**Background**
An educational toy brand sells a range of building kits and has them made under contract. It wants a solar twin-propeller spinning toy for schools and science shops: sunlight drives two propellers, and their pull sends the upper part of the toy round and round. It shows children that light can do work, so nothing should hide how it functions.

**Goals**
- Start by itself in full sun, with no battery and no switch, and stop in shade.
- Make at least one whole turn a second in full sun.
- Electrical rating in full sun: 1 V, 0.16 W in all.
- Stand free on a table without tipping while it runs.
- A finger put into a turning propeller must not be injured.

**Constraints**
- Volume: 50,000 a year.
- Everything that turns stays within a circle of 250 mm. Total height is at most 150 mm.
- The propellers stay at least 35 mm above the table, to leave room for a hand beneath them.
- Total mass is at most 40 g.
- The toy joins the brand's range, which has a 5 mm hole pitch, 2.00 mm round shafts and M1.6 screws. Whatever the toy stands on must serve afterwards as a flat building plate, with nothing fixed standing up from it.
- Use is dry, on a table or window sill, at up to 50 °C.
- The maker is a small injection moulding shop. Its moulds open straight, without side cores, and take pieces up to 100 mm long. Assembly is by hand, with a hand press and a soldering iron.

The designer's answer:

## What 0.16 W has to do

The power is tiny, so friction and wasted voltage matter more than strength. Each drive gets half, 80 mW at 1 V. The loads are the weight of the turning part, a sideways nudge, and the pull of any imbalance at speed. Without a nudge the toy must start from any propeller angle.

## Panels that ride along

A panel fixed to the base would need sliding contacts at the pivot, which take a share of the single volt, and it would cover the building plate. I put the panels on the turning beam instead, so no wire crosses the pivot.

The beam carries one drive on each arm: panel inboard, motor and propeller at the tip. The second arm is the first turned half round. The two pulls then form a pure couple, the motor reactions cancel, and the centre of mass lies on the shaft.

Each panel feeds its own motor. Two panels in series would give 2 V, against the brief's 1 V. In parallel they would need extra wires past the shaft. With separate loops, one dead drive leaves the other turning.

## Propeller and motor

A bought panel of 25 x 30 mm gives 1 V and 80 mA. Its 523 mm² of cells receive 0.52 W in full sun, so this asks for 15% efficiency.

The motor is a K30 solar type, 8 x 6 x 19 mm, driving its propeller directly. I assume 1.9 mN m per ampere above 12 mA idle:
- Running at 65 mA: 53 mA x 1.9 = 0.10 mN m.
- At standstill on the panel's short-circuit current of 85 mA: 73 mA x 1.9 = 0.14 mN m.

A 73 mm propeller should take about 0.075 mN m at 3,000 rpm and pull 11 mN. Torque grows with the fifth power of diameter, so at that speed an 80 mm one would ask 0.12 mN m, more than the 0.10 the motor gives running.

The motors sit 76 mm from the pivot. The panel ends at 31.5 mm and the blade circle begins at 39.5 mm, which leaves 8 mm. The outer blade tip reaches 114 mm.

The couple is 2 x 11 mN x 76 mm = 1.7 mN m. At a radius of 28 mm the blade angle is 12 degrees, so the propeller would advance 37 mm a turn, or 1.9 m/s at 3,000 rpm. At that propeller speed the beam cannot pass about 3.9 turns a second.

## A plain hole for a pivot

A ball bearing would need a housing and gain little. The beam weighs about 17.5 g, or 0.17 N. Resting on a soft collar at a mean radius of 1.5 mm, with friction of 0.25, it drags with 0.06 mN m, under a twentieth of the couple.

The bore is 2.25 mm on the 2.00 mm shaft. It stays free with both holes 0.1 mm small and 0.1 mm out of line. The price is rocking: 0.25 mm of play over 2.4 mm of length allows 6 degrees, or 8 mm at the propeller.

What keeps the beam level is the collar's flat, 1.88 mm in radius. It tolerates 17.5 g x 1.88 mm = 33 g mm, so the arms must match within about 0.4 g at the motors. A second collar, flush with the shaft's tip, stops the beam lifting off and leaves 1.5 mm of free play.

## Two strips make the beam

A beam in one piece would be 165 mm long, and the moulds take 100 mm. Two equal strips of 90 x 15 x 1.2 mm, lapped by 15 mm over the pivot, come from one mould and rejoin the range afterwards. Two M1.6 x 4 screws with nuts clamp the lap; threads cut in a single 1.2 mm strip would have only about three turns.

The strips are ABS. Beside the lap, a slot and two holes leave 8.9 mm of width. The drive's 0.04 N, 68.5 mm out, makes the tip droop about 1.5 mm. Stress there is about 3.5 N mm / 2.1 mm³ = 1.7 MPa. Polypropylene, a little over half as stiff, would droop nearly twice as far.

A moulded saddle for the motor would spoil the strip for other models. A 1.8 mm cable tie holds the motor instead, and a foam pad holds the panel.

## Shaft height and base

With a 90 mm shaft the lower propeller's blades come down to 49.8 mm above the table. Droop and full rocking leave 40 mm, or 37 mm with the pivot holes 0.1 mm large. An 80 mm shaft would leave 30 mm and miss the 35 mm asked.

The base is a perforated polypropylene plate of 90 x 75 x 2 mm. A steel plate of the same shape would stand better but weigh 82 g. The toy's 0.29 N, 37.5 mm from the nearest edge, resists 11 N mm. A 0.4 g mismatch at the motors, at 3.9 turns a second, pulls 0.018 N at 83 mm height, or 1.5 N mm.

A boss would hold the shaft better, but the plate must stay flat. The shaft has a knurled foot in a plain 1.9 mm hole. The seat bears about 30 MPa x 2 x 1.7² / 6 = 29 N mm, so a free toy tips before its seat gives.

## How the pieces are made

At 50,000 toys a year, moulds suit the base, strips, collars and propellers, and all of them open straight.
- **Base:** a core pin forms each of the 476 holes. The gate is low on an edge, so the underside stays level.
- **Strips:** gated in the middle of a long edge, so both ends fill alike.
- **Collars:** soft polyethylene, parted at the lower end to keep flash off the running face.
- **Propellers:** polypropylene. The parting face twists with the blades, whose 0.5 mm edges give it a land.
- **Shaft:** steel wire, cut and chamfered on a header, knurled by rolling, tumbled and nickel plated.
- **Foam pads:** cut on a steel-rule die.

Panels, motors, screws, nuts, ties and wire are bought.

## Leads

Each arm has one red and one black lead of 30 AWG, soldered at both ends. They hang in loops on the side away from the propeller.

## Assembly and repair

1. Press the shaft into the base on a flat anvil, which stops it flush.
2. Push on the lower collar with a punch whose 7.9 mm blind hole bottoms on the shaft's tip.
3. Stand each motor on its rear boss and press the propeller on. The shaft's rear end is flush with the boss, so the bench takes the force.
4. Solder the leads, try each drive under a lamp, and stick the foam pad on the panel.
5. Pin the strips in line and screw them together. Fit motors, panels and ties.
6. Drop the beam on, then push the upper collar down until it is flush with the tip.

Pulling off the upper collar frees the beam. Cutting a tie and unsoldering two leads frees a motor.

## Check against the brief

- **Starts by itself in full sun:** to be tested. Standstill torque is 0.14 mN m, against motor cogging estimated at 0.02.
- **One turn a second:** to be tested. The ceiling is about 3.9 with the propellers at 3,000 rpm.
- **1 V, 0.16 W:** met, with two panels of 1 V and 80 mA.
- **No battery or switch, stops in shade:** met in shade below 14% of full sun, where the panel's 85 mA falls under the motor's 12 mA idle. Brighter shade is to be tested.
- **Nothing hidden:** met, with panels, leads, motors and propellers all uncovered.
- **Stands while running:** met, 1.5 against 11 N mm.
- **Finger safety:** to be tested. The blades are unguarded; if they hurt, they need a softer plastic. A 0.6 g propeller at 3,000 rpm stores about 0.012 J.
- **250 mm circle:** met, 228 mm.
- **150 mm height:** met, 124 mm at rest and under 137 mm with all play taken up.
- **35 mm above the table:** met when new, 37 mm at worst. Creep at 50 °C is still to be worked out; if it adds over 2 mm of droop, the shaft must be longer.
- **40 g:** met by calculation, at 30 g; to be weighed.
- **Range and flat plate:** met once the shaft is pulled out, except that its knurl may leave that one hole looser. If a plain shaft slips there, the knurl must be shallower.
- **50 °C:** to be tested, above all the collars' grip and the strips' droop.
- **Moulds:** met; the longest piece is 90 mm.
- **50,000 a year:** the moulds suit it; bench time is to be tested.
- **Hand assembly:** met, with a hand press, a soldering iron and small hand tools.

Weak spots still open:
- With the base held down, about 0.35 N sideways at the beam can loosen the shaft. It can then move to a neighbouring hole. A 3 mm plate would raise that to 0.9 N for 5 g more; the buyer has yet to choose.
- The collars hold by friction alone. If heat loosens them, their bore must be tighter.
- The panels lie flat, so sun at 30 degrees gives them half its light. Whether the toy must run then is to be asked of the buyer; it may take larger panels.

design.py (build123d, millimetres) builds the pieces and their assembly, and ends with product, the parts list, where each made piece names the folder of its shop programs. Its other words: bodies: what moves as one, the first standing still; joins: how the copies of a body hold; joints: a tree, each at 0 in the pose drawn; holds_by: the pair that keeps a setting, or hand, or load; flexible: thin and springy; cables: drawn only; order: each copy with the way it comes from, and how far; show: about six seconds of the product at work; in_place: wound, tied or threaded where it sits; yearly: how many are made in a year; spec: the ratings, loads, sizes and flows of such a product; drives: what moves each axis; tolerances: datums, sizes and fits that matter, by piece.

FILE: design.py
"""Solar twin-propeller spinning toy: two panels feed two motors, whose propellers pull a beam round an upright shaft."""
import math

from build123d import *


GRID = 5  # hole pitch of all kit pieces
DRAFT = 1

# Base plate
BASE_L, BASE_W, BASE_T = 90, 75, 2
BASE_CORNER, BASE_EDGE = 1, 0.3
BASE_HOLE_D = 1.9  # press fit on the kit's 2 mm shaft; no countersink, which would shorten the seat
BASE_COLUMNS, BASE_ROWS = 18, 15  # a second grid lies between these holes
WINDOW_L, WINDOW_W, WINDOW_CORNER = 10, 5, 1
WINDOW_PITCH = (50, 60)

# Shaft and collars
SHAFT_D, SHAFT_L, SHAFT_CHAMFER = 2, 90, 0.3
KNURL_D, KNURL_TEETH, KNURL_DEPTH = 2.1, 20, 0.1  # straight knurl on the foot: 0.1 tight on average, and its crests still bite in a hole 0.1 large
SHAFT_X = -GRID / 2  # the hole next to the plate's middle
COLLAR_D, COLLAR_L, COLLAR_EDGE, LEAD_IN = 4.5, 4, 0.3, 0.3
COLLAR_BORE = 1.9  # soft push fit on the shaft, which holds about 30 N against the beam's 0.17
COLLAR_BORE_BAND = 0.09  # the mould's scatter, half to each side of the bore's size
END_PLAY = 1.5  # left under the upper collar when that is flush with the shaft's tip

# Beam
STRIP_L, STRIP_W, STRIP_T = 90, 15, 1.2
PIVOT_X = (STRIP_L - STRIP_W) / 2  # from the strip's middle
PIVOT_D = 2.25  # still free with both holes 0.1 small and 0.1 out of line
END_HOLE_X, END_HOLE_D = PIVOT_X + GRID, 2.2  # passes the cable tie
STRIP_HOLE_D = 1.8  # clearance for M1.6
ROW_HOLES = 17
MIDDLE_HOLES = (0, GRID / 2, 1.5 * GRID)  # each way from the strip's middle
SLOT_FROM, SLOT_TO, SLOT_W, SLOT_CORNER = 10, 35, 2.5, 0.4
BEAM_TOP = SHAFT_L - COLLAR_L - END_PLAY
BEAM_ANGLE = -34.5

# Screw ISO 7045 M1.6 x 4 and nut ISO 4032; they clamp the lap with about 40 N, where an arm's weight asks under 1 N
SCREW_D, SCREW_PITCH, SCREW_HEAD_D, SCREW_HEAD_H = 1.6, 0.35, 3.2, 1.3
SCREW_L = 4  # through both strips and the whole nut
NUT_FLATS, NUT_H, NUT_CHAMFER = 3.2, 1.3, 0.25
SCREW_PLACES = ((GRID / 2, -GRID), (-GRID / 2, GRID))

# Solar panel and its tape
PANEL_X = 19
PANEL_L, PANEL_W, PANEL_T, PANEL_CORNER = 25, 30, 2.5, 0.4
BOARD_T = 1
DOME_RUN = 2  # the epoxy falls to the rim over this width
CELL_L, CELL_W, CELL_T = 20.6, 25.4, 0.2
FINGERS, FINGER_PITCH, FINGER_W, FINGER_T = 10, 2, 0.25, 0.1
RIBBON_W = 1
CELL_TOP = BOARD_T + CELL_T  # the cells lie on the board, under 1.3 of epoxy
PAD_PITCH, PAD_Y, PAD_D, PAD_H = 5, 11, 3, 0.6  # solder pads on the back
TRACK_W, TRACK_T, VIA_D = 1.5, 0.1, 0.8
VIA_Y = -CELL_W / 2 - VIA_D  # beside the ribbon, clear of the cells' back
TAPE_L, TAPE_W, TAPE_T, TAPE_CORNER = 20, 14, 1.5, 0.5

# Motor, size K30; its shaft points along +z from the can's front face
MOTOR_X, MOTOR_FRONT = 76, 10.5  # along the beam, and ahead of its middle line
MOTOR_D, MOTOR_FLATS, MOTOR_L = 8, 6, 19
CAP_T = 0.8
CAN_L = MOTOR_L - CAP_T
CAN_WALL, CAN_EDGE = 0.3, 0.5
BOSS_D, BOSS_H = 3, 0.6
VENT_D, VENT_PITCH = 0.8, 5
KEY_W, KEY_L = 1.2, 1
TAB_W, TAB_LIP = 1.4, 0.8
TERMINAL_X, TERMINAL_W, TERMINAL_T, TERMINAL_OUT, BEAD_D = 2.7, 1, 0.2, 1, 1.3
CAP_BOSS_D, CAP_BOSS_H, CAP_BOSS_EDGE = 3.6, 2, 0.3  # stands 0.35 beyond tags and solder, so that these stay clear of the bench
CAP_BORE = 1.2  # the shaft ends flush with the boss, so that the bench backs it when the propeller is pressed on
AXLE_D, AXLE_OUT = 1, 6.5
BUSH_D, BUSH_L, BUSH_PLAY = 2.4, 1.2, 0.04
MAGNET_BORE, MAGNET_W, MAGNET_L = 5.3, 4.8, 12  # wide arcs over narrow slot mouths hardly cog, so that the panel's current starts the rotor
CORE_Z, CORE_L, CORE_D = -7.4, 10, 5  # middle, length and diameter of the stack
CORE_HUB_D, POLE_W, SHOE_T, SHOE_GAP = 1.8, 1, 0.35, 0.5
INSULATOR_T = 0.3
COIL_FROM, COIL_TO, COIL_BUILD, COIL_GAP = 0.95, 2.1, 1.1, 0.1  # inner and outer radius, height on the pole, and room between two coils
COIL_TURNS, COIL_WIRE = 75, 0.1  # on each pole
SPACER_D, WASHER_T, ROTOR_PLAY = 1.6, 0.2, 0.1
HUB_D, HUB_FLANGE_D, HUB_FLANGE_T = 1.4, 2.8, 0.5
TAG_Z, TAG_R, TAG_W, TAG_T = -14.3, 2, 0.6, 0.2
COMMUTATOR_D, COMMUTATOR_L, SEGMENT_GAP = 1.7, 3.4, 0.15
VARISTOR_D, VARISTOR_BORE, VARISTOR_T = 4.2, 2.4, 0.5
SPIGOT_L, SPIGOT_WALL = 3.6, 0.4
BRUSH_Z, BRUSH_W, BRUSH_T, BRUSH_TIP = -16.3, 1.6, 0.08, 1.2
BRUSH_PRELOAD = 0.04  # the leaf is sprung against the commutator
STACK_FRONT, STACK_REAR = CORE_Z + CORE_L / 2, CORE_Z - CORE_L / 2
FRONT_WASHER_Z = BOSS_H - BUSH_L - ROTOR_PLAY - WASHER_T
REAR_WASHER_Z = -CAN_L + ROTOR_PLAY

# Cable tie
TIE_W, TIE_T = 1.8, 0.8
TIE_HEAD_L, TIE_HEAD_W, TIE_HEAD_H, TIE_SLOT_W = 3.2, 3.6, 3.2, 2.2

# Propeller
PROP_D = 73
PROP_Z = 4.8  # its plane, ahead of the motor's front face
PROP_HUB_D, PROP_HUB_L, PROP_NOSE = 5, 5, 0.9
PROP_NECK_D, PROP_NECK_L = 3.5, 1.2
PROP_BORE = 1.15  # always clear of the 1 mm motor shaft
PROP_GRIP_D, PROP_RIB_W = 0.9, 0.2  # three crush ribs along the bore, 0.1 tight: about 27 N to press on, and 13 mN m of grip
BLADE_CORNER = 1
PROP_VENT_D = 0.6  # the shaft bottoms on the step to this hole
BLADE_LAND, BLADE_BACK = 0.5, 0.35  # thickness at the edges, and behind the chord's middle
BLADE = [  # radius, chord, blade angle, thickness along the axis
    (1.8, 3.6, 44, 1.4),
    (6, 5.2, 41, 1.4),
    (10.5, 7.4, 32, 1.3),
    (15, 10, 24, 1.2),
    (19.5, 11.3, 19, 1.1),
    (24, 11.4, 15, 1.1),
    (28, 10.7, 12, 1),
    (32, 9.3, 10, 1),
    (PROP_D / 2, 7, 9, 0.9),
]
PROP_ANGLES = (48, 40)

# Leads, on each arm: x outward from the pivot, y toward the motor's rear, z from the strip's top
LEAD_D = 1
LEFT_RED = [(80, 9, -6), (81, 9, -15), (80, 9, -22), (75, 9, -24), (69, 10, -21), (63, 11, -17), (52, 12, -10), (40, 13, -5), (28, 15, -1)]
LEFT_BLACK = [(74, 10, -5), (72, 11, -16), (65, 13, -26), (54, 14, -30), (40, 15, -28), (27, 16, -21), (19, 16, -10), (17, 15, -3)]
RIGHT_RED = [(77, 10, -6), (71, 13, -14), (63, 19, -20), (53, 22, -23), (46, 22, -19), (38, 19, -9), (30, 15, -1)]
RIGHT_BLACK = [(71, 11, -5), (65, 20, -13), (54, 27, -19), (41, 29, -21), (29, 27, -19), (21, 22, -14), (18, 16, -5)]

ON_FLOOR = (Align.CENTER, Align.CENTER, Align.MIN)
HANGING = (Align.CENTER, Align.CENTER, Align.MAX)
FROM_AXIS = (Align.MIN, Align.CENTER)


def base_blank():
    """The plate without its holes."""
    with BuildPart() as blank:
        with BuildSketch():
            RectangleRounded(BASE_L, BASE_W, BASE_CORNER)
        extrude(amount=BASE_T, taper=DRAFT)
        fillet(blank.edges().group_by(Axis.Z)[-1], BASE_EDGE)
    return blank.part


def clear_of_windows(hole):
    x, y, _ = hole.position
    return abs(abs(x) - WINDOW_PITCH[0] / 2) > (WINDOW_L + BASE_HOLE_D) / 2 or abs(abs(y) - WINDOW_PITCH[1] / 2) > (WINDOW_W + BASE_HOLE_D) / 2


def make_base_plate():
    grids = [*GridLocations(GRID, GRID, BASE_COLUMNS, BASE_ROWS), *GridLocations(GRID, GRID, BASE_COLUMNS - 1, BASE_ROWS - 1)]
    with BuildPart() as plate:
        add(base_blank())
        with BuildSketch():
            with GridLocations(*WINDOW_PITCH, 2, 2):
                RectangleRounded(WINDOW_L, WINDOW_W, WINDOW_CORNER)
            with Locations(*filter(clear_of_windows, grids)):
                Circle(BASE_HOLE_D / 2)
        extrude(amount=BASE_T, mode=Mode.SUBTRACT)
    return plate.part


def make_shaft():
    with BuildPart() as shaft:
        Cylinder(SHAFT_D / 2, SHAFT_L, align=ON_FLOOR)
        chamfer(shaft.edges().filter_by(GeomType.CIRCLE), SHAFT_CHAMFER)
        with Locations((0, 0, SHAFT_CHAMFER)):
            Cylinder(SHAFT_D, BASE_T - SHAFT_CHAMFER, align=ON_FLOOR, mode=Mode.SUBTRACT)
        with BuildSketch(Plane.XY.offset(SHAFT_CHAMFER)):  # the knurl's crests and roots
            Polygon(*[Vector(KNURL_D / 2 - KNURL_DEPTH * (k % 2), 0).rotate(Axis.Z, 180 * k / KNURL_TEETH) for k in range(2 * KNURL_TEETH)], align=None)
        extrude(amount=BASE_T - SHAFT_CHAMFER)
    return shaft.part


def collar_blank():
    """The collar without its bore."""
    with BuildPart() as blank:
        with BuildSketch():
            Circle(COLLAR_D / 2)
        extrude(amount=COLLAR_L, taper=DRAFT)
        fillet(blank.edges().group_by(Axis.Z)[-1], COLLAR_EDGE)
    return blank.part


def make_collar():
    with BuildPart() as collar:
        add(collar_blank())
        Cylinder(COLLAR_BORE / 2, COLLAR_L, align=ON_FLOOR, mode=Mode.SUBTRACT)
        chamfer(collar.edges().group_by(Axis.Z)[0].sort_by(SortBy.RADIUS)[0], LEAD_IN)
    return collar.part


def strip_blank():
    """The strip without its holes."""
    with BuildPart() as blank:
        with BuildSketch():
            SlotOverall(STRIP_L, STRIP_W)
        extrude(amount=STRIP_T, taper=DRAFT)
    return blank.part


def make_strip():
    with BuildPart() as strip:
        add(strip_blank())
        with BuildSketch():
            with GridLocations(GRID, 2 * GRID, ROW_HOLES, 2):
                Circle(STRIP_HOLE_D / 2)
            with Locations(*[(x, 0) for x in sorted({way * x for x in MIDDLE_HOLES for way in (1, -1)})]):
                Circle(STRIP_HOLE_D / 2)
            with GridLocations(2 * PIVOT_X, 0, 2, 1):
                Circle(PIVOT_D / 2)
            with GridLocations(2 * END_HOLE_X, 0, 2, 1):
                Circle(END_HOLE_D / 2)
            with GridLocations(SLOT_FROM + SLOT_TO, 0, 2, 1):
                RectangleRounded(SLOT_TO - SLOT_FROM, SLOT_W, SLOT_CORNER)
        extrude(amount=STRIP_T, mode=Mode.SUBTRACT)
    return strip.part


def make_screw():
    with BuildPart() as screw:
        Cylinder(SCREW_HEAD_D / 2, SCREW_HEAD_H, align=ON_FLOOR)
        fillet(screw.edges().group_by(Axis.Z)[-1], 0.6 * SCREW_HEAD_H)
        Cylinder(SCREW_D / 2, SCREW_L, align=HANGING)
        chamfer(screw.edges().group_by(Axis.Z)[0], SCREW_PITCH / 2)
        with BuildSketch(Plane.XY.offset(SCREW_HEAD_H)):  # cross recess PH0
            Rectangle(SCREW_D, SCREW_D / 4)
            Rectangle(SCREW_D / 4, SCREW_D)
        extrude(amount=-0.7 * SCREW_HEAD_H, mode=Mode.SUBTRACT)
    return screw.part


def make_nut():
    with BuildPart() as blank:
        Cylinder(NUT_FLATS / 2 + NUT_CHAMFER, NUT_H, align=ON_FLOOR)
        chamfer(blank.edges().filter_by(GeomType.CIRCLE), NUT_CHAMFER)
    with BuildPart() as nut:
        with BuildSketch():
            RegularPolygon(NUT_FLATS / 2, 6, major_radius=False)
            Circle(SCREW_D / 2, mode=Mode.SUBTRACT)
        extrude(amount=NUT_H)
        add(blank.part, mode=Mode.INTERSECT)
    return nut.part


def make_tape_pad():
    with BuildPart() as pad:
        with BuildSketch():
            RectangleRounded(TAPE_L, TAPE_W, TAPE_CORNER)
        extrude(amount=TAPE_T)
    return pad.part


def blade_edges(chord, angle):
    """Leading and trailing edge of a blade section, as (y, z)."""
    y, z = chord / 2 * math.cos(math.radians(angle)), chord / 2 * math.sin(math.radians(angle))
    return (-y, z), (y, -z)


def make_propeller():
    with BuildPart() as blade:
        for radius, chord, angle, thickness in BLADE:
            (y0, z0), (y1, z1) = blade_edges(chord, angle)
            land = BLADE_LAND / 2
            with BuildSketch(Plane.YZ.offset(radius)):
                with BuildLine():  # arched in front, nearly flat behind
                    ThreePointArc((y0, z0 + land), (0, thickness - BLADE_BACK), (y1, z1 + land))
                    Line((y1, z1 + land), (y1, z1 - land))
                    ThreePointArc((y1, z1 - land), (0, -BLADE_BACK), (y0, z0 - land))
                    Line((y0, z0 - land), (y0, z0 + land))
                make_face()
        loft()
        fillet(blade.faces().sort_by(Axis.X)[-1].edges().sort_by(SortBy.LENGTH)[:2], BLADE_CORNER)
    with BuildPart() as propeller:
        Cylinder(PROP_HUB_D / 2, PROP_HUB_L)
        fillet(propeller.edges().group_by(Axis.Z)[-1], PROP_NOSE)
        with Locations((0, 0, -PROP_HUB_L / 2)):
            Cylinder(PROP_NECK_D / 2, PROP_NECK_L, align=HANGING)
        with BuildSketch(Plane.XY.offset(AXLE_OUT - PROP_Z)):
            Circle(PROP_BORE / 2)
            with PolarLocations(0, 3):
                Rectangle(PROP_BORE, PROP_RIB_W, align=FROM_AXIS, mode=Mode.SUBTRACT)
            Circle(PROP_GRIP_D / 2)
        extrude(amount=-AXLE_OUT, mode=Mode.SUBTRACT)
        Cylinder(PROP_VENT_D / 2, PROP_HUB_L, mode=Mode.SUBTRACT)
        with Locations((0, 0, -PROP_HUB_L / 2 - PROP_NECK_L)):  # the lead-in runs on over the ribs' ends
            Cone(PROP_BORE / 2 + LEAD_IN, 0, PROP_BORE / 2 + LEAD_IN, align=ON_FLOOR, mode=Mode.SUBTRACT)
        with PolarLocations(0, 2):
            add(blade.part)
    return propeller.part


def make_cable_tie():
    """Drawn tight round the motor, through the slot's end and the end hole, so that both legs pull alike; the origin lies on the strip under the motor's axis."""
    inner = MOTOR_X - PIVOT_X - SLOT_TO
    outer = PIVOT_X + END_HOLE_X - math.sqrt(END_HOLE_D**2 - TIE_W**2) / 2 - MOTOR_X
    r, axis = MOTOR_D / 2, MOTOR_FLATS / 2
    shoulder = math.sqrt(r**2 - axis**2)

    def leaves_can(foot, way):
        """Where a leg leaves the can for the strip's lower edge."""
        turn = math.acos(r / math.hypot(foot, axis + STRIP_T)) - math.atan2(axis + STRIP_T, foot)
        return way * r * math.cos(turn), axis + r * math.sin(turn)

    with BuildSketch(Plane.XZ) as bundle:
        with BuildLine():
            Polyline(leaves_can(inner, -1), (-inner, -STRIP_T), (outer, -STRIP_T), leaves_can(outer, 1))
            RadiusArc(leaves_can(outer, 1), (shoulder, MOTOR_FLATS), -r)
            Line((shoulder, MOTOR_FLATS), (-shoulder, MOTOR_FLATS))
            RadiusArc((-shoulder, MOTOR_FLATS), leaves_can(inner, -1), -r)
        make_face()
    with BuildPart() as tie:
        with BuildSketch(Plane.XZ):
            offset(bundle.sketch_local, TIE_T)
        extrude(amount=TIE_W / 2, both=True)
        with BuildPart() as head:
            with Locations((shoulder + TIE_T + TIE_HEAD_L / 2, 0, MOTOR_FLATS + TIE_T / 2)):
                Box(TIE_HEAD_L, TIE_HEAD_W, TIE_HEAD_H)
                fillet(head.edges(), TIE_T / 2)
                Box(TIE_HEAD_L, TIE_SLOT_W, 2 * TIE_T, mode=Mode.SUBTRACT)  # the ratchet's slot
                Box(TIE_HEAD_L, TIE_W, TIE_T)  # the tail, cut flush
        with Locations((shoulder, 0, MOTOR_FLATS + TIE_T / 2)):
            Box(2 * TIE_T, TIE_W, TIE_T)  # the strap runs on into the head
        extrude(bundle.sketch, TIE_HEAD_W, both=True, mode=Mode.SUBTRACT)
    return tie.part


# The parts of the bought solar panel; its back lies on z = 0


def make_panel_board():
    tracks = make_panel_tracks()
    with BuildPart() as board:
        with BuildSketch():
            RectangleRounded(PANEL_L, PANEL_W, PANEL_CORNER)
        extrude(amount=BOARD_T)
        add(tracks, mode=Mode.SUBTRACT)
    return board.part


def make_panel_cells():
    with BuildPart() as cells:
        with BuildSketch(Plane.XY.offset(BOARD_T)):
            Rectangle(CELL_L, CELL_W)
        extrude(amount=CELL_T)
    return cells.part


def make_panel_conductors():
    with BuildPart() as conductors:
        with BuildSketch(Plane.XY.offset(CELL_TOP)):
            with GridLocations(FINGER_PITCH, 0, FINGERS, 1):
                Rectangle(FINGER_W, CELL_W)
            with Locations((0, (RIBBON_W - CELL_W) / 2)):
                Rectangle(CELL_L, RIBBON_W)
        extrude(amount=FINGER_T)
        with Locations((-PAD_PITCH / 2, VIA_Y, BOARD_T)):  # the ribbon's tail steps down onto its via
            Box(VIA_D, VIA_D, CELL_T, align=ON_FLOOR)
        with Locations((-PAD_PITCH / 2, VIA_Y - VIA_D / 2, CELL_TOP)):
            Box(VIA_D, VIA_D + RIBBON_W, FINGER_T, align=(Align.CENTER, Align.MIN, Align.MIN))
    return conductors.part


def make_panel_tracks():
    """Plus goes from the cells' back through the board to its pad; minus from the ribbon through the board, and along its back to the other pad."""
    with BuildPart() as tracks:
        with Locations((PAD_PITCH / 2, PAD_Y), (-PAD_PITCH / 2, VIA_Y)):
            Cylinder(VIA_D / 2, BOARD_T, align=ON_FLOOR)
        with BuildSketch():
            with Locations((-PAD_PITCH / 2, (PAD_Y + VIA_Y) / 2)):
                SlotCenterToCenter(PAD_Y - VIA_Y, TRACK_W, rotation=90)
        extrude(amount=TRACK_T)
    return tracks.part


def make_panel_epoxy():
    """A clear dome, cast over cells and conductors."""
    cells, conductors = make_panel_cells(), make_panel_conductors()
    with BuildPart() as epoxy:
        for part_way in (0, 0.5, 1):  # a meniscus that runs out flat
            inset = 2 * DOME_RUN * part_way
            with BuildSketch(Plane.XY.offset(PANEL_T - (PANEL_T - BOARD_T) * (1 - part_way) ** 1.8)):
                RectangleRounded(PANEL_L - inset, PANEL_W - inset, PANEL_CORNER)
        loft()
        add(cells, mode=Mode.SUBTRACT)
        add(conductors, mode=Mode.SUBTRACT)
    return epoxy.part


def make_panel_solder_pad():
    with BuildPart() as pad:
        Cylinder(PAD_D / 2, PAD_H, align=HANGING)
        fillet(pad.edges().group_by(Axis.Z)[0], 0.8 * PAD_H)
    return pad.part


# The parts of the bought motor


def can_outline(inset=0):
    with BuildSketch() as outline:
        Circle(MOTOR_D / 2 - inset)
        Rectangle(MOTOR_D + 1, MOTOR_FLATS - 2 * inset, mode=Mode.INTERSECT)
    return outline.sketch


def core_outline():
    with BuildSketch() as outline:
        Circle(CORE_D / 2)
        Circle(CORE_D / 2 - SHOE_T, mode=Mode.SUBTRACT)
        with PolarLocations(0, 3, start_angle=60):
            Rectangle(CORE_D, SHOE_GAP, align=FROM_AXIS, mode=Mode.SUBTRACT)
        with PolarLocations(0, 3):
            Rectangle((CORE_D - SHOE_T) / 2, POLE_W, align=FROM_AXIS)
        Circle(CORE_HUB_D / 2)
        Circle(AXLE_D / 2, mode=Mode.SUBTRACT)
    return outline.sketch


def ring(outer, bore, length):
    with BuildPart() as piece:
        Cylinder(outer / 2, length, align=ON_FLOOR)
        Cylinder(bore / 2, length, align=ON_FLOOR, mode=Mode.SUBTRACT)
    return piece.part


def make_motor_can():
    outside, inside = can_outline(), can_outline(CAN_WALL)
    with BuildPart() as can:
        extrude(outside, -MOTOR_L)
        fillet(can.edges().group_by(Axis.Z)[-1], CAN_EDGE)
        extrude(Pos(0, 0, -CAN_WALL) * inside, 2 * CAN_WALL - MOTOR_L, mode=Mode.SUBTRACT)
        with BuildSketch(Plane.XY.offset(-CAN_L)):  # all but two tabs, which are folded over the cap
            Rectangle(2 * MOTOR_D, MOTOR_D)
            with GridLocations(MOTOR_D, 0, 2, 1):
                Rectangle(2 * TAB_LIP, TAB_W, mode=Mode.SUBTRACT)
        extrude(amount=-CAP_T, mode=Mode.SUBTRACT)
        with Locations((0, 0, -CAN_L)):
            Box(KEY_W, MOTOR_D, KEY_L, align=ON_FLOOR, mode=Mode.SUBTRACT)  # notches for the cap's keys
        Cylinder(BOSS_D / 2, BOSS_H, align=ON_FLOOR)
        Cylinder(BUSH_D / 2, 2 * BOSS_H, mode=Mode.SUBTRACT)
        with GridLocations(VENT_PITCH, 0, 2, 1):
            Cylinder(VENT_D / 2, 2 * BOSS_H, mode=Mode.SUBTRACT)
    return can.part


def make_motor_magnet():
    with BuildPart() as magnet:
        with BuildSketch(Plane.XY.offset(CORE_Z)):
            Circle(MOTOR_D / 2 - CAN_WALL)
            Circle(MAGNET_BORE / 2, mode=Mode.SUBTRACT)
            Rectangle(MOTOR_D, MAGNET_W, align=FROM_AXIS, mode=Mode.INTERSECT)
        extrude(amount=MAGNET_L / 2, both=True)
    return magnet.part


def make_motor_bush():
    return ring(BUSH_D, AXLE_D + BUSH_PLAY, BUSH_L)


def make_motor_brush():
    """A leaf that lies on the commutator, in one piece with its solder tag."""
    leaf_y, end = COMMUTATOR_D / 2 - BRUSH_PRELOAD, -MOTOR_L - TERMINAL_OUT
    with BuildPart() as brush:
        with BuildSketch(Plane.XY.offset(BRUSH_Z)):
            with Locations((-BRUSH_TIP, leaf_y)):
                Rectangle(BRUSH_TIP + TERMINAL_X, BRUSH_T, align=Align.MIN)
            with Locations((TERMINAL_X, 0)):
                Rectangle(TERMINAL_T, leaf_y + BRUSH_T, align=(Align.CENTER, Align.MIN))
        extrude(amount=BRUSH_W / 2, both=True)
        with Locations((TERMINAL_X, 0, end)):
            Box(TERMINAL_T, TERMINAL_W, BRUSH_Z + BRUSH_W / 2 - end, align=ON_FLOOR)
            Sphere(BEAD_D / 2)  # solder
    return brush.part


def make_motor_cap():
    outside, spigot, room = can_outline(), can_outline(CAN_WALL), can_outline(CAN_WALL + SPIGOT_WALL)
    can = make_motor_can()
    with BuildPart() as cap:
        extrude(Pos(0, 0, -MOTOR_L) * outside, CAP_T)
        extrude(Pos(0, 0, -CAN_L) * spigot, SPIGOT_L)
        with Locations((0, 0, -CAN_L)):
            Box(KEY_W, MOTOR_FLATS, KEY_L, align=ON_FLOOR)
        extrude(Pos(0, 0, -CAN_L) * room, SPIGOT_L, mode=Mode.SUBTRACT)
        with Locations((0, 0, -MOTOR_L)):
            Cylinder(CAP_BOSS_D / 2, CAP_BOSS_H, align=HANGING)
        fillet(cap.edges().group_by(Axis.Z)[0], CAP_BOSS_EDGE)
        with Locations((0, 0, -CAN_L)):
            Cylinder(BUSH_D / 2, BUSH_L, align=HANGING, mode=Mode.SUBTRACT)
            Cylinder(CAP_BORE / 2, CAP_T + CAP_BOSS_H, align=HANGING, mode=Mode.SUBTRACT)
            with GridLocations(2 * TERMINAL_X, 0, 2, 1):
                Box(TERMINAL_T, TERMINAL_W, CAP_T, align=HANGING, mode=Mode.SUBTRACT)
        add(can, mode=Mode.SUBTRACT)  # seats of the folded tabs
    return cap.part


def make_motor_shaft():
    with BuildPart() as shaft:
        with Locations((0, 0, AXLE_OUT)):
            Cylinder(AXLE_D / 2, AXLE_OUT + MOTOR_L + CAP_BOSS_H, align=HANGING)
        chamfer(shaft.edges().filter_by(GeomType.CIRCLE), AXLE_D / 10)
    return shaft.part


def make_motor_core():
    outline = core_outline()
    with BuildPart() as core:
        extrude(outline, CORE_L)
    return core.part


def make_motor_insulator():
    outline = core_outline()
    with BuildPart() as insulator:
        extrude(outline, INSULATOR_T)
    return insulator.part


def make_motor_winding():
    """A coil round each pole fills its half of both slots. One end of each runs to a commutator tag, and the others meet in a star point."""
    wound = CORE_L + 2 * INSULATOR_T
    with BuildPart() as coil:
        with BuildSketch(Plane.YZ):
            with Locations((0, CORE_Z)):
                RectangleRounded(POLE_W + 2 * COIL_BUILD, wound + 2 * COIL_BUILD, COIL_BUILD)
                Rectangle(POLE_W, wound, mode=Mode.SUBTRACT)
        extrude(amount=COIL_TO)
        with BuildSketch():  # the pole's third of the room between hub and shoes
            Circle(COIL_TO)
            Circle(COIL_FROM, mode=Mode.SUBTRACT)
            for way in (1, -1):
                with Locations(Rot(0, 0, 60 * way) * Pos(0, way * (CORE_D - COIL_GAP) / 2)):
                    Rectangle(2 * CORE_D, CORE_D, mode=Mode.SUBTRACT)
        extrude(amount=-MOTOR_L, mode=Mode.INTERSECT)
        with Locations((TAG_R - COIL_WIRE, 0, TAG_Z)):
            Cylinder(COIL_WIRE / 2, CORE_Z - wound / 2 - TAG_Z, align=ON_FLOOR)
    star = ring(COIL_FROM + COIL_TO + COIL_WIRE, COIL_FROM + COIL_TO - COIL_WIRE, COIL_WIRE)
    with BuildPart() as winding:
        with PolarLocations(0, 3):
            add(coil.part)
        with Locations((0, 0, CORE_Z + (wound + COIL_BUILD) / 2)):
            add(star)
    return winding.part


def make_motor_commutator_hub():
    front = STACK_REAR - INSULATOR_T
    with BuildPart() as hub:
        with Locations((0, 0, TAG_Z)):
            Cylinder(HUB_FLANGE_D / 2, HUB_FLANGE_T, align=ON_FLOOR)
        with Locations((0, 0, front)):
            Cylinder(HUB_D / 2, front - REAR_WASHER_Z - WASHER_T, align=HANGING)
            Cylinder(AXLE_D / 2, MOTOR_L, align=HANGING, mode=Mode.SUBTRACT)
    return hub.part


def make_motor_commutator():
    """Three copper segments, each with a tag for its coil."""
    with BuildPart() as commutator:
        with BuildSketch(Plane.XY.offset(TAG_Z)):
            Circle(COMMUTATOR_D / 2)
            Circle(HUB_D / 2, mode=Mode.SUBTRACT)
            with PolarLocations(0, 3, start_angle=60):
                Rectangle(COMMUTATOR_D, SEGMENT_GAP, align=FROM_AXIS, mode=Mode.SUBTRACT)
        extrude(amount=-COMMUTATOR_L)
        with BuildSketch(Plane.XY.offset(TAG_Z)):
            with PolarLocations(HUB_D / 2, 3):
                Rectangle(TAG_R - HUB_D / 2, TAG_W, align=FROM_AXIS)
        extrude(amount=-TAG_T)
    return commutator.part


def make_motor_varistor():
    return ring(VARISTOR_D, VARISTOR_BORE, VARISTOR_T)


def make_motor_spacer():
    return ring(SPACER_D, AXLE_D, FRONT_WASHER_Z - STACK_FRONT - INSULATOR_T)


def make_motor_washer():
    return ring(BUSH_D, AXLE_D, WASHER_T)


# Where things stand. The arms are one unit turned half round; the left lies on top of the right.
BEAM = Location((SHAFT_X, 0, BEAM_TOP), (0, 0, BEAM_ANGLE))
ARMS = [BEAM * Rot(0, 0, 180), BEAM * Pos(0, 0, -STRIP_T)]
PANELS = [arm * Pos(PANEL_X, 0, TAPE_T) for arm in ARMS]
MOTORS = [arm * Location((MOTOR_X, -MOTOR_FRONT, MOTOR_FLATS / 2), (90, 0, 0)) for arm in ARMS]
ROTORS = [motor * Rot(0, 0, angle) for motor, angle in zip(MOTORS, PROP_ANGLES)]
COLLAR_ZS = (BEAM_TOP - 2 * STRIP_T - COLLAR_L, SHAFT_L - COLLAR_L)  # the lower collar carries the beam

if __name__ == "__main__":
    base_plate, shaft, collar, strip, screw = make_base_plate(), make_shaft(), make_collar(), make_strip(), make_screw()
    nut, tape_pad, propeller, cable_tie = make_nut(), make_tape_pad(), make_propeller(), make_cable_tie()
    board, cells, conductors = make_panel_board(), make_panel_cells(), make_panel_conductors()
    tracks, epoxy, solder_pad = make_panel_tracks(), make_panel_epoxy(), make_panel_solder_pad()
    can, magnet, bush, brush, cap = make_motor_can(), make_motor_magnet(), make_motor_bush(), make_motor_brush(), make_motor_cap()
    axle, core, insulator, winding, hub = make_motor_shaft(), make_motor_core(), make_motor_insulator(), make_motor_winding(), make_motor_commutator_hub()
    commutator, varistor, spacer, washer = make_motor_commutator(), make_motor_varistor(), make_motor_spacer(), make_motor_washer()
    assembly = Compound(children=[
        Location((0, 0, 0)) * base_plate,  # Base plate-1
        Location((SHAFT_X, 0, 0)) * shaft,  # Shaft-1
        *[Location((SHAFT_X, 0, z)) * collar for z in COLLAR_ZS],  # Collar
        *[arm * Pos(PIVOT_X, 0, -STRIP_T) * strip for arm in ARMS],  # Strip
        *[BEAM * Pos(x, y, 0) * screw for x, y in SCREW_PLACES],  # Screw
        *[BEAM * Pos(x, y, -2 * STRIP_T - NUT_H) * nut for x, y in SCREW_PLACES],  # Nut
        *[arm * Pos(PANEL_X, 0, 0) * tape_pad for arm in ARMS],  # Tape pad
        *[panel * board for panel in PANELS],  # Panel board
        *[panel * cells for panel in PANELS],  # Panel cells
        *[panel * conductors for panel in PANELS],  # Panel conductors
        *[panel * tracks for panel in PANELS],  # Panel tracks
        *[panel * epoxy for panel in PANELS],  # Panel epoxy
        *[panel * Pos(way * PAD_PITCH / 2, PAD_Y, 0) * solder_pad for panel in PANELS for way in (1, -1)],  # Panel solder pad
        *[motor * can for motor in MOTORS],  # Motor can
        *[motor * Rot(0, 0, turn) * magnet for motor in MOTORS for turn in (0, 180)],  # Motor magnet
        *[motor * Pos(0, 0, z - BUSH_L) * bush for motor in MOTORS for z in (BOSS_H, -CAN_L)],  # Motor bush
        *[motor * cap for motor in MOTORS],  # Motor cap
        *[motor * Rot(0, 0, turn) * brush for motor in MOTORS for turn in (0, 180)],  # Motor brush and terminal
        *[rotor * axle for rotor in ROTORS],  # Motor shaft
        *[rotor * Pos(0, 0, STACK_REAR) * core for rotor in ROTORS],  # Motor core
        *[rotor * Pos(0, 0, z) * insulator for rotor in ROTORS for z in (STACK_FRONT, STACK_REAR - INSULATOR_T)],  # Motor insulator
        *[rotor * winding for rotor in ROTORS],  # Motor winding
        *[rotor * hub for rotor in ROTORS],  # Motor commutator hub
        *[rotor * commutator for rotor in ROTORS],  # Motor commutator
        *[rotor * Pos(0, 0, TAG_Z - TAG_T - VARISTOR_T) * varistor for rotor in ROTORS],  # Motor varistor
        *[rotor * Pos(0, 0, STACK_FRONT + INSULATOR_T) * spacer for rotor in ROTORS],  # Motor spacer
        *[rotor * Pos(0, 0, z) * washer for rotor in ROTORS for z in (FRONT_WASHER_Z, REAR_WASHER_Z)],  # Motor washer
        *[rotor * Pos(0, 0, PROP_Z) * propeller for rotor in ROTORS],  # Propeller
        *[arm * Pos(MOTOR_X, 0, 0) * cable_tie for arm in ARMS],  # Cable tie
    ])

MOTOR = f"brushed DC solar motor K30, 8 x 6 x 19, shaft 1, 1 V 65 mA, 3000 rpm, ferrite Y30, {COIL_TURNS} turns a pole"
PANEL = "small solar panel 1 V 80 mA, 30 x 25 x 2.5, epoxy"
# Parts of the bought units: copies in one unit, material, finish, grams
PANEL_PARTS = {
    "Panel board": (1, "fibreglass and epoxy", "#101416 plastic", 1.4),
    "Panel cells": (1, "silicon", "#1c3038 plastic", 0.25),
    "Panel conductors": (1, "tinned copper", "tinned", 0.07),
    "Panel tracks": (1, "tinned copper", "tinned", 0.045),
    "Panel epoxy": (1, "epoxy", "clear", 1),
    "Panel solder pad": (2, "tinned copper", "tinned", 0.03),
}
STATOR_PARTS = {
    "Motor can": (1, "steel", "nickel", 1.1),
    "Motor magnet": (2, "ferrite", "dark grey", 0.35),
    "Motor bush": (2, "sintered bronze", "bronze", 0.03),
    "Motor cap": (1, "PA6", "black plastic", 0.08),
    "Motor brush and terminal": (2, "phosphor bronze", "tinned", 0.022),
}
ROTOR_PARTS = {
    "Motor shaft": (1, "steel", "steel", 0.16),
    "Motor core": (1, "electrical steel", "steel", 0.74),
    "Motor insulator": (2, "PA6", "white plastic", 0.004),
    "Motor winding": (1, "copper", "copper", 0.41),
    "Motor commutator hub": (1, "PA6", "white plastic", 0.01),
    "Motor commutator": (1, "copper", "copper", 0.024),
    "Motor varistor": (1, "ceramic", "dark grey", 0.025),
    "Motor spacer": (1, "brass", "brass", 0.013),
    "Motor washer": (2, "PTFE", "white plastic", 0.002),
}
SIDES = ("left", "right")


def unit(name, parts):
    return {piece: {"bought": name, "material": material, "finish": finish, "grams": grams} for piece, (_, material, finish, grams) in parts.items()}


def copies(parts, arm):
    """The copies of a unit's parts on arm 0 (left) or 1 (right)."""
    return [f"{piece}-{arm * count + k + 1}" for piece, (count, *_) in parts.items() for k in range(count)]


def spot(place, *point):
    return list((place * Pos(*point)).position)


def ahead(place):
    return list(Plane(place).z_dir)


def lead(arm, way, loop, finish):
    """From a motor tag (way 1: the outer, plus; -1: the inner, minus) in a free loop to its pad under the panel."""
    tag = spot(MOTORS[arm], way * TERMINAL_X, -BEAD_D / 2, -MOTOR_L - TERMINAL_OUT)
    pad = spot(PANELS[arm], way * PAD_PITCH / 2, PAD_Y, -PAD_H - LEAD_D / 2)
    points = [Vector(p) for p in (tag, *(spot(ARMS[arm], *p) for p in loop), pad)]
    headings = [(points[min(k + 1, len(points) - 1)] - points[max(k - 1, 0)]).normalized() for k in range(len(points))]
    return {"d": LEAD_D, "finish": finish, "through": [["beam", list(p), list(h)] for p, h in zip(points, headings)]}


UP, DOWN = [0, 0, 1], [0, 0, -1]
product = {
    "name": "Solar twin-propeller spinning toy",
    "yearly": 50000,
    "pieces": {
        "Base plate": {"folder": "base_plate", "material": "PP", "finish": "#6ef03c plastic"},
        "Shaft": {"folder": "shaft", "material": "cold-heading steel C10C", "finish": "nickel"},
        "Collar": {"folder": "collar", "material": "LDPE", "finish": "#fa7030 plastic"},
        "Strip": {"folder": "strip", "material": "ABS", "finish": "#f0ae18 plastic"},
        "Propeller": {"folder": "propeller", "material": "PP", "finish": "#d82430 plastic"},
        "Tape pad": {"folder": "tape_pad", "material": "foam", "finish": "white foam"},  # polyethylene foam tape, adhesive on both faces
        "Screw": {"bought": "ISO7045 M1.6x4", "finish": "nickel"},
        "Nut": {"bought": "ISO4032 M1.6", "finish": "nickel"},
        "Cable tie": {"bought": "cable tie 1.8 x 100, nylon, 80 N", "material": "pa66", "finish": "natural white nylon", "grams": 0.1, "flexible": True},
        **unit(PANEL, PANEL_PARTS),
        **unit(MOTOR, STATOR_PARTS | ROTOR_PARTS),
    },
    "bodies": {
        "stand": ["Base plate-1", "Shaft-1", "Collar-1", "Collar-2"],
        "beam": [c for arm in (0, 1) for c in (*(f"{piece}-{arm + 1}" for piece in ("Strip", "Screw", "Nut", "Tape pad", "Cable tie")), *copies(PANEL_PARTS | STATOR_PARTS, arm))],
        **{f"{side} rotor": [*copies(ROTOR_PARTS, arm), f"Propeller-{arm + 1}"] for arm, side in enumerate(SIDES)},
    },
    "joins": [
        ["Shaft-1", "Base plate-1", "press"],
        *[join for n in (1, 2) for join in (
            [f"Collar-{n}", "Shaft-1", "press"],
            [f"Tape pad-{n}", f"Strip-{n}", "glue"],
            [f"Panel board-{n}", f"Tape pad-{n}", "glue"],
            [f"Panel epoxy-{n}", f"Panel board-{n}", "glue"],  # the epoxy is cast over board and cells
            [f"Panel cells-{n}", f"Panel epoxy-{n}", "glue"],
            [f"Panel conductors-{n}", f"Panel cells-{n}", "solder"],  # the ribbon is soldered; the fingers are fired on
            [f"Cable tie-{n}", f"Strip-{n}", "tie"],  # a strap held tight by its own ratchet
            [f"Cable tie-{n}", f"Motor can-{n}", "tie"],
            [f"Propeller-{n}", f"Motor shaft-{n}", "press"],
        )],
    ],
    # The collars hold by their grip alone, so their bores must be tight on the thinnest shaft.
    "tolerances": {"Collar": {"features": [{"at": [0, 0, COLLAR_L / 2], "d": COLLAR_BORE, "size": [-COLLAR_BORE_BAND / 2, COLLAR_BORE_BAND / 2]}]}},
    "joints": [
        {"name": "pivot", "type": "hinge", "on": "stand", "moves": "beam", "at": spot(BEAM, 0, 0, -STRIP_T), "axis": UP, "holds_by": "load"},  # free, and turned by the propellers' thrust
        *[{"name": f"{side} propeller", "type": "hinge", "on": "beam", "moves": f"{side} rotor", "at": spot(motor, 0, 0, 0), "axis": ahead(motor)} for side, motor in zip(SIDES, MOTORS)],
    ],
    # Direct drive. The motor's figures are assumed: 1.9 mN m an ampere above 12 mA idle, at 65 mA running and at the panel's 85 mA short-circuit current.
    # At 3000 rpm a propeller takes 0.075 mN m and pulls 11 mN; the pair gives 1.7 mN m at the pivot, against 0.06 of friction.
    "drives": [{"joint": f"{side} propeller", "by": [f"Motor can-{n}", f"Motor shaft-{n}"], "rated": 0.0001, "peak": 0.00014, "speed": 18000, "brake": False} for n, side in enumerate(SIDES, 1)],
    # Left rail: left panel, 1 V 80 mA in full sun -> red lead -> outer tag of the left motor (65 mA) -> inner tag -> black lead -> panel.
    # Right rail: the same, on its own. Leads are 30 AWG, soldered on the bench before the parts go on the beam, and none crosses the pivot.
    # A loop pulls on its ends with under 0.02 N at full speed; each tag is held in the cap's slot, so its brush feels none of that.
    # There is no driver, switch, brake, sensor or stop button: shade stops the toy.
    "cables": [
        lead(0, 1, LEFT_RED, "#c02040 plastic"),
        lead(0, -1, LEFT_BLACK, "black plastic"),
        lead(1, 1, RIGHT_RED, "#c02040 plastic"),
        lead(1, -1, RIGHT_BLACK, "black plastic"),
    ],
    "order": [
        {"put": ["Base plate-1"]},
        {"put": ["Shaft-1"], "from": UP, "travel": 10},  # the plate lies on a flat anvil, which stops the shaft flush with the underside
        {"put": ["Collar-1"], "from": UP, "travel": 20},  # pushed by a punch whose blind hole bottoms on the shaft's tip at the collar's height
        *[group for arm, side in enumerate(SIDES) for group in (
            {"group": f"{side} drive", "steps": [
                {"put": copies(STATOR_PARTS | ROTOR_PARTS, arm)},  # stands on its rear boss and shaft end
                {"put": [f"Propeller-{arm + 1}"], "from": ahead(MOTORS[arm]), "travel": 15},
            ]},
            {"group": f"{side} panel", "steps": [
                {"put": copies(PANEL_PARTS, arm)},  # face down; both leads are soldered to its bare back and to the drive's tags, and tried under a lamp
                {"put": [f"Tape pad-{arm + 1}"], "from": DOWN, "travel": 10},
            ]},
        )],
        {"group": "rotating beam", "steps": [
            {"put": ["Strip-2"]},
            {"put": ["Strip-1"], "from": UP, "travel": 10},  # a pin through the pivot holes lines the strips up
            {"put": ["Screw-1", "Screw-2"], "from": UP, "travel": 10},
            {"put": ["Nut-1", "Nut-2"], "from": DOWN, "travel": 10},
            *[step for arm, side in enumerate(SIDES) for step in (
                {"put": [f"@{side} drive"], "from": UP, "travel": 50},
                {"put": [f"@{side} panel"], "from": UP, "travel": 10},
                {"put": [f"Cable tie-{arm + 1}"], "in_place": "threaded"},
            )],
        ]},
        {"put": ["@rotating beam"], "from": UP, "travel": 20},
        {"put": ["Collar-2"], "from": UP, "travel": 10},  # pushed by a flat face until that meets the shaft's tip, which leaves the gap
    ],
    "show": [
        {"move": {"left propeller": -720, "right propeller": -720, "pivot": -30}, "seconds": 1.5, "steady": True},
        {"move": {"left propeller": -2160, "right propeller": -2160, "pivot": -180}, "seconds": 1.5, "steady": True},
        {"move": {"left propeller": -5760, "right propeller": -5760, "pivot": -720}, "seconds": 3, "steady": True},
    ],
    "spec": {"grams": 30, "volts": 1, "watts": 0.16},
}
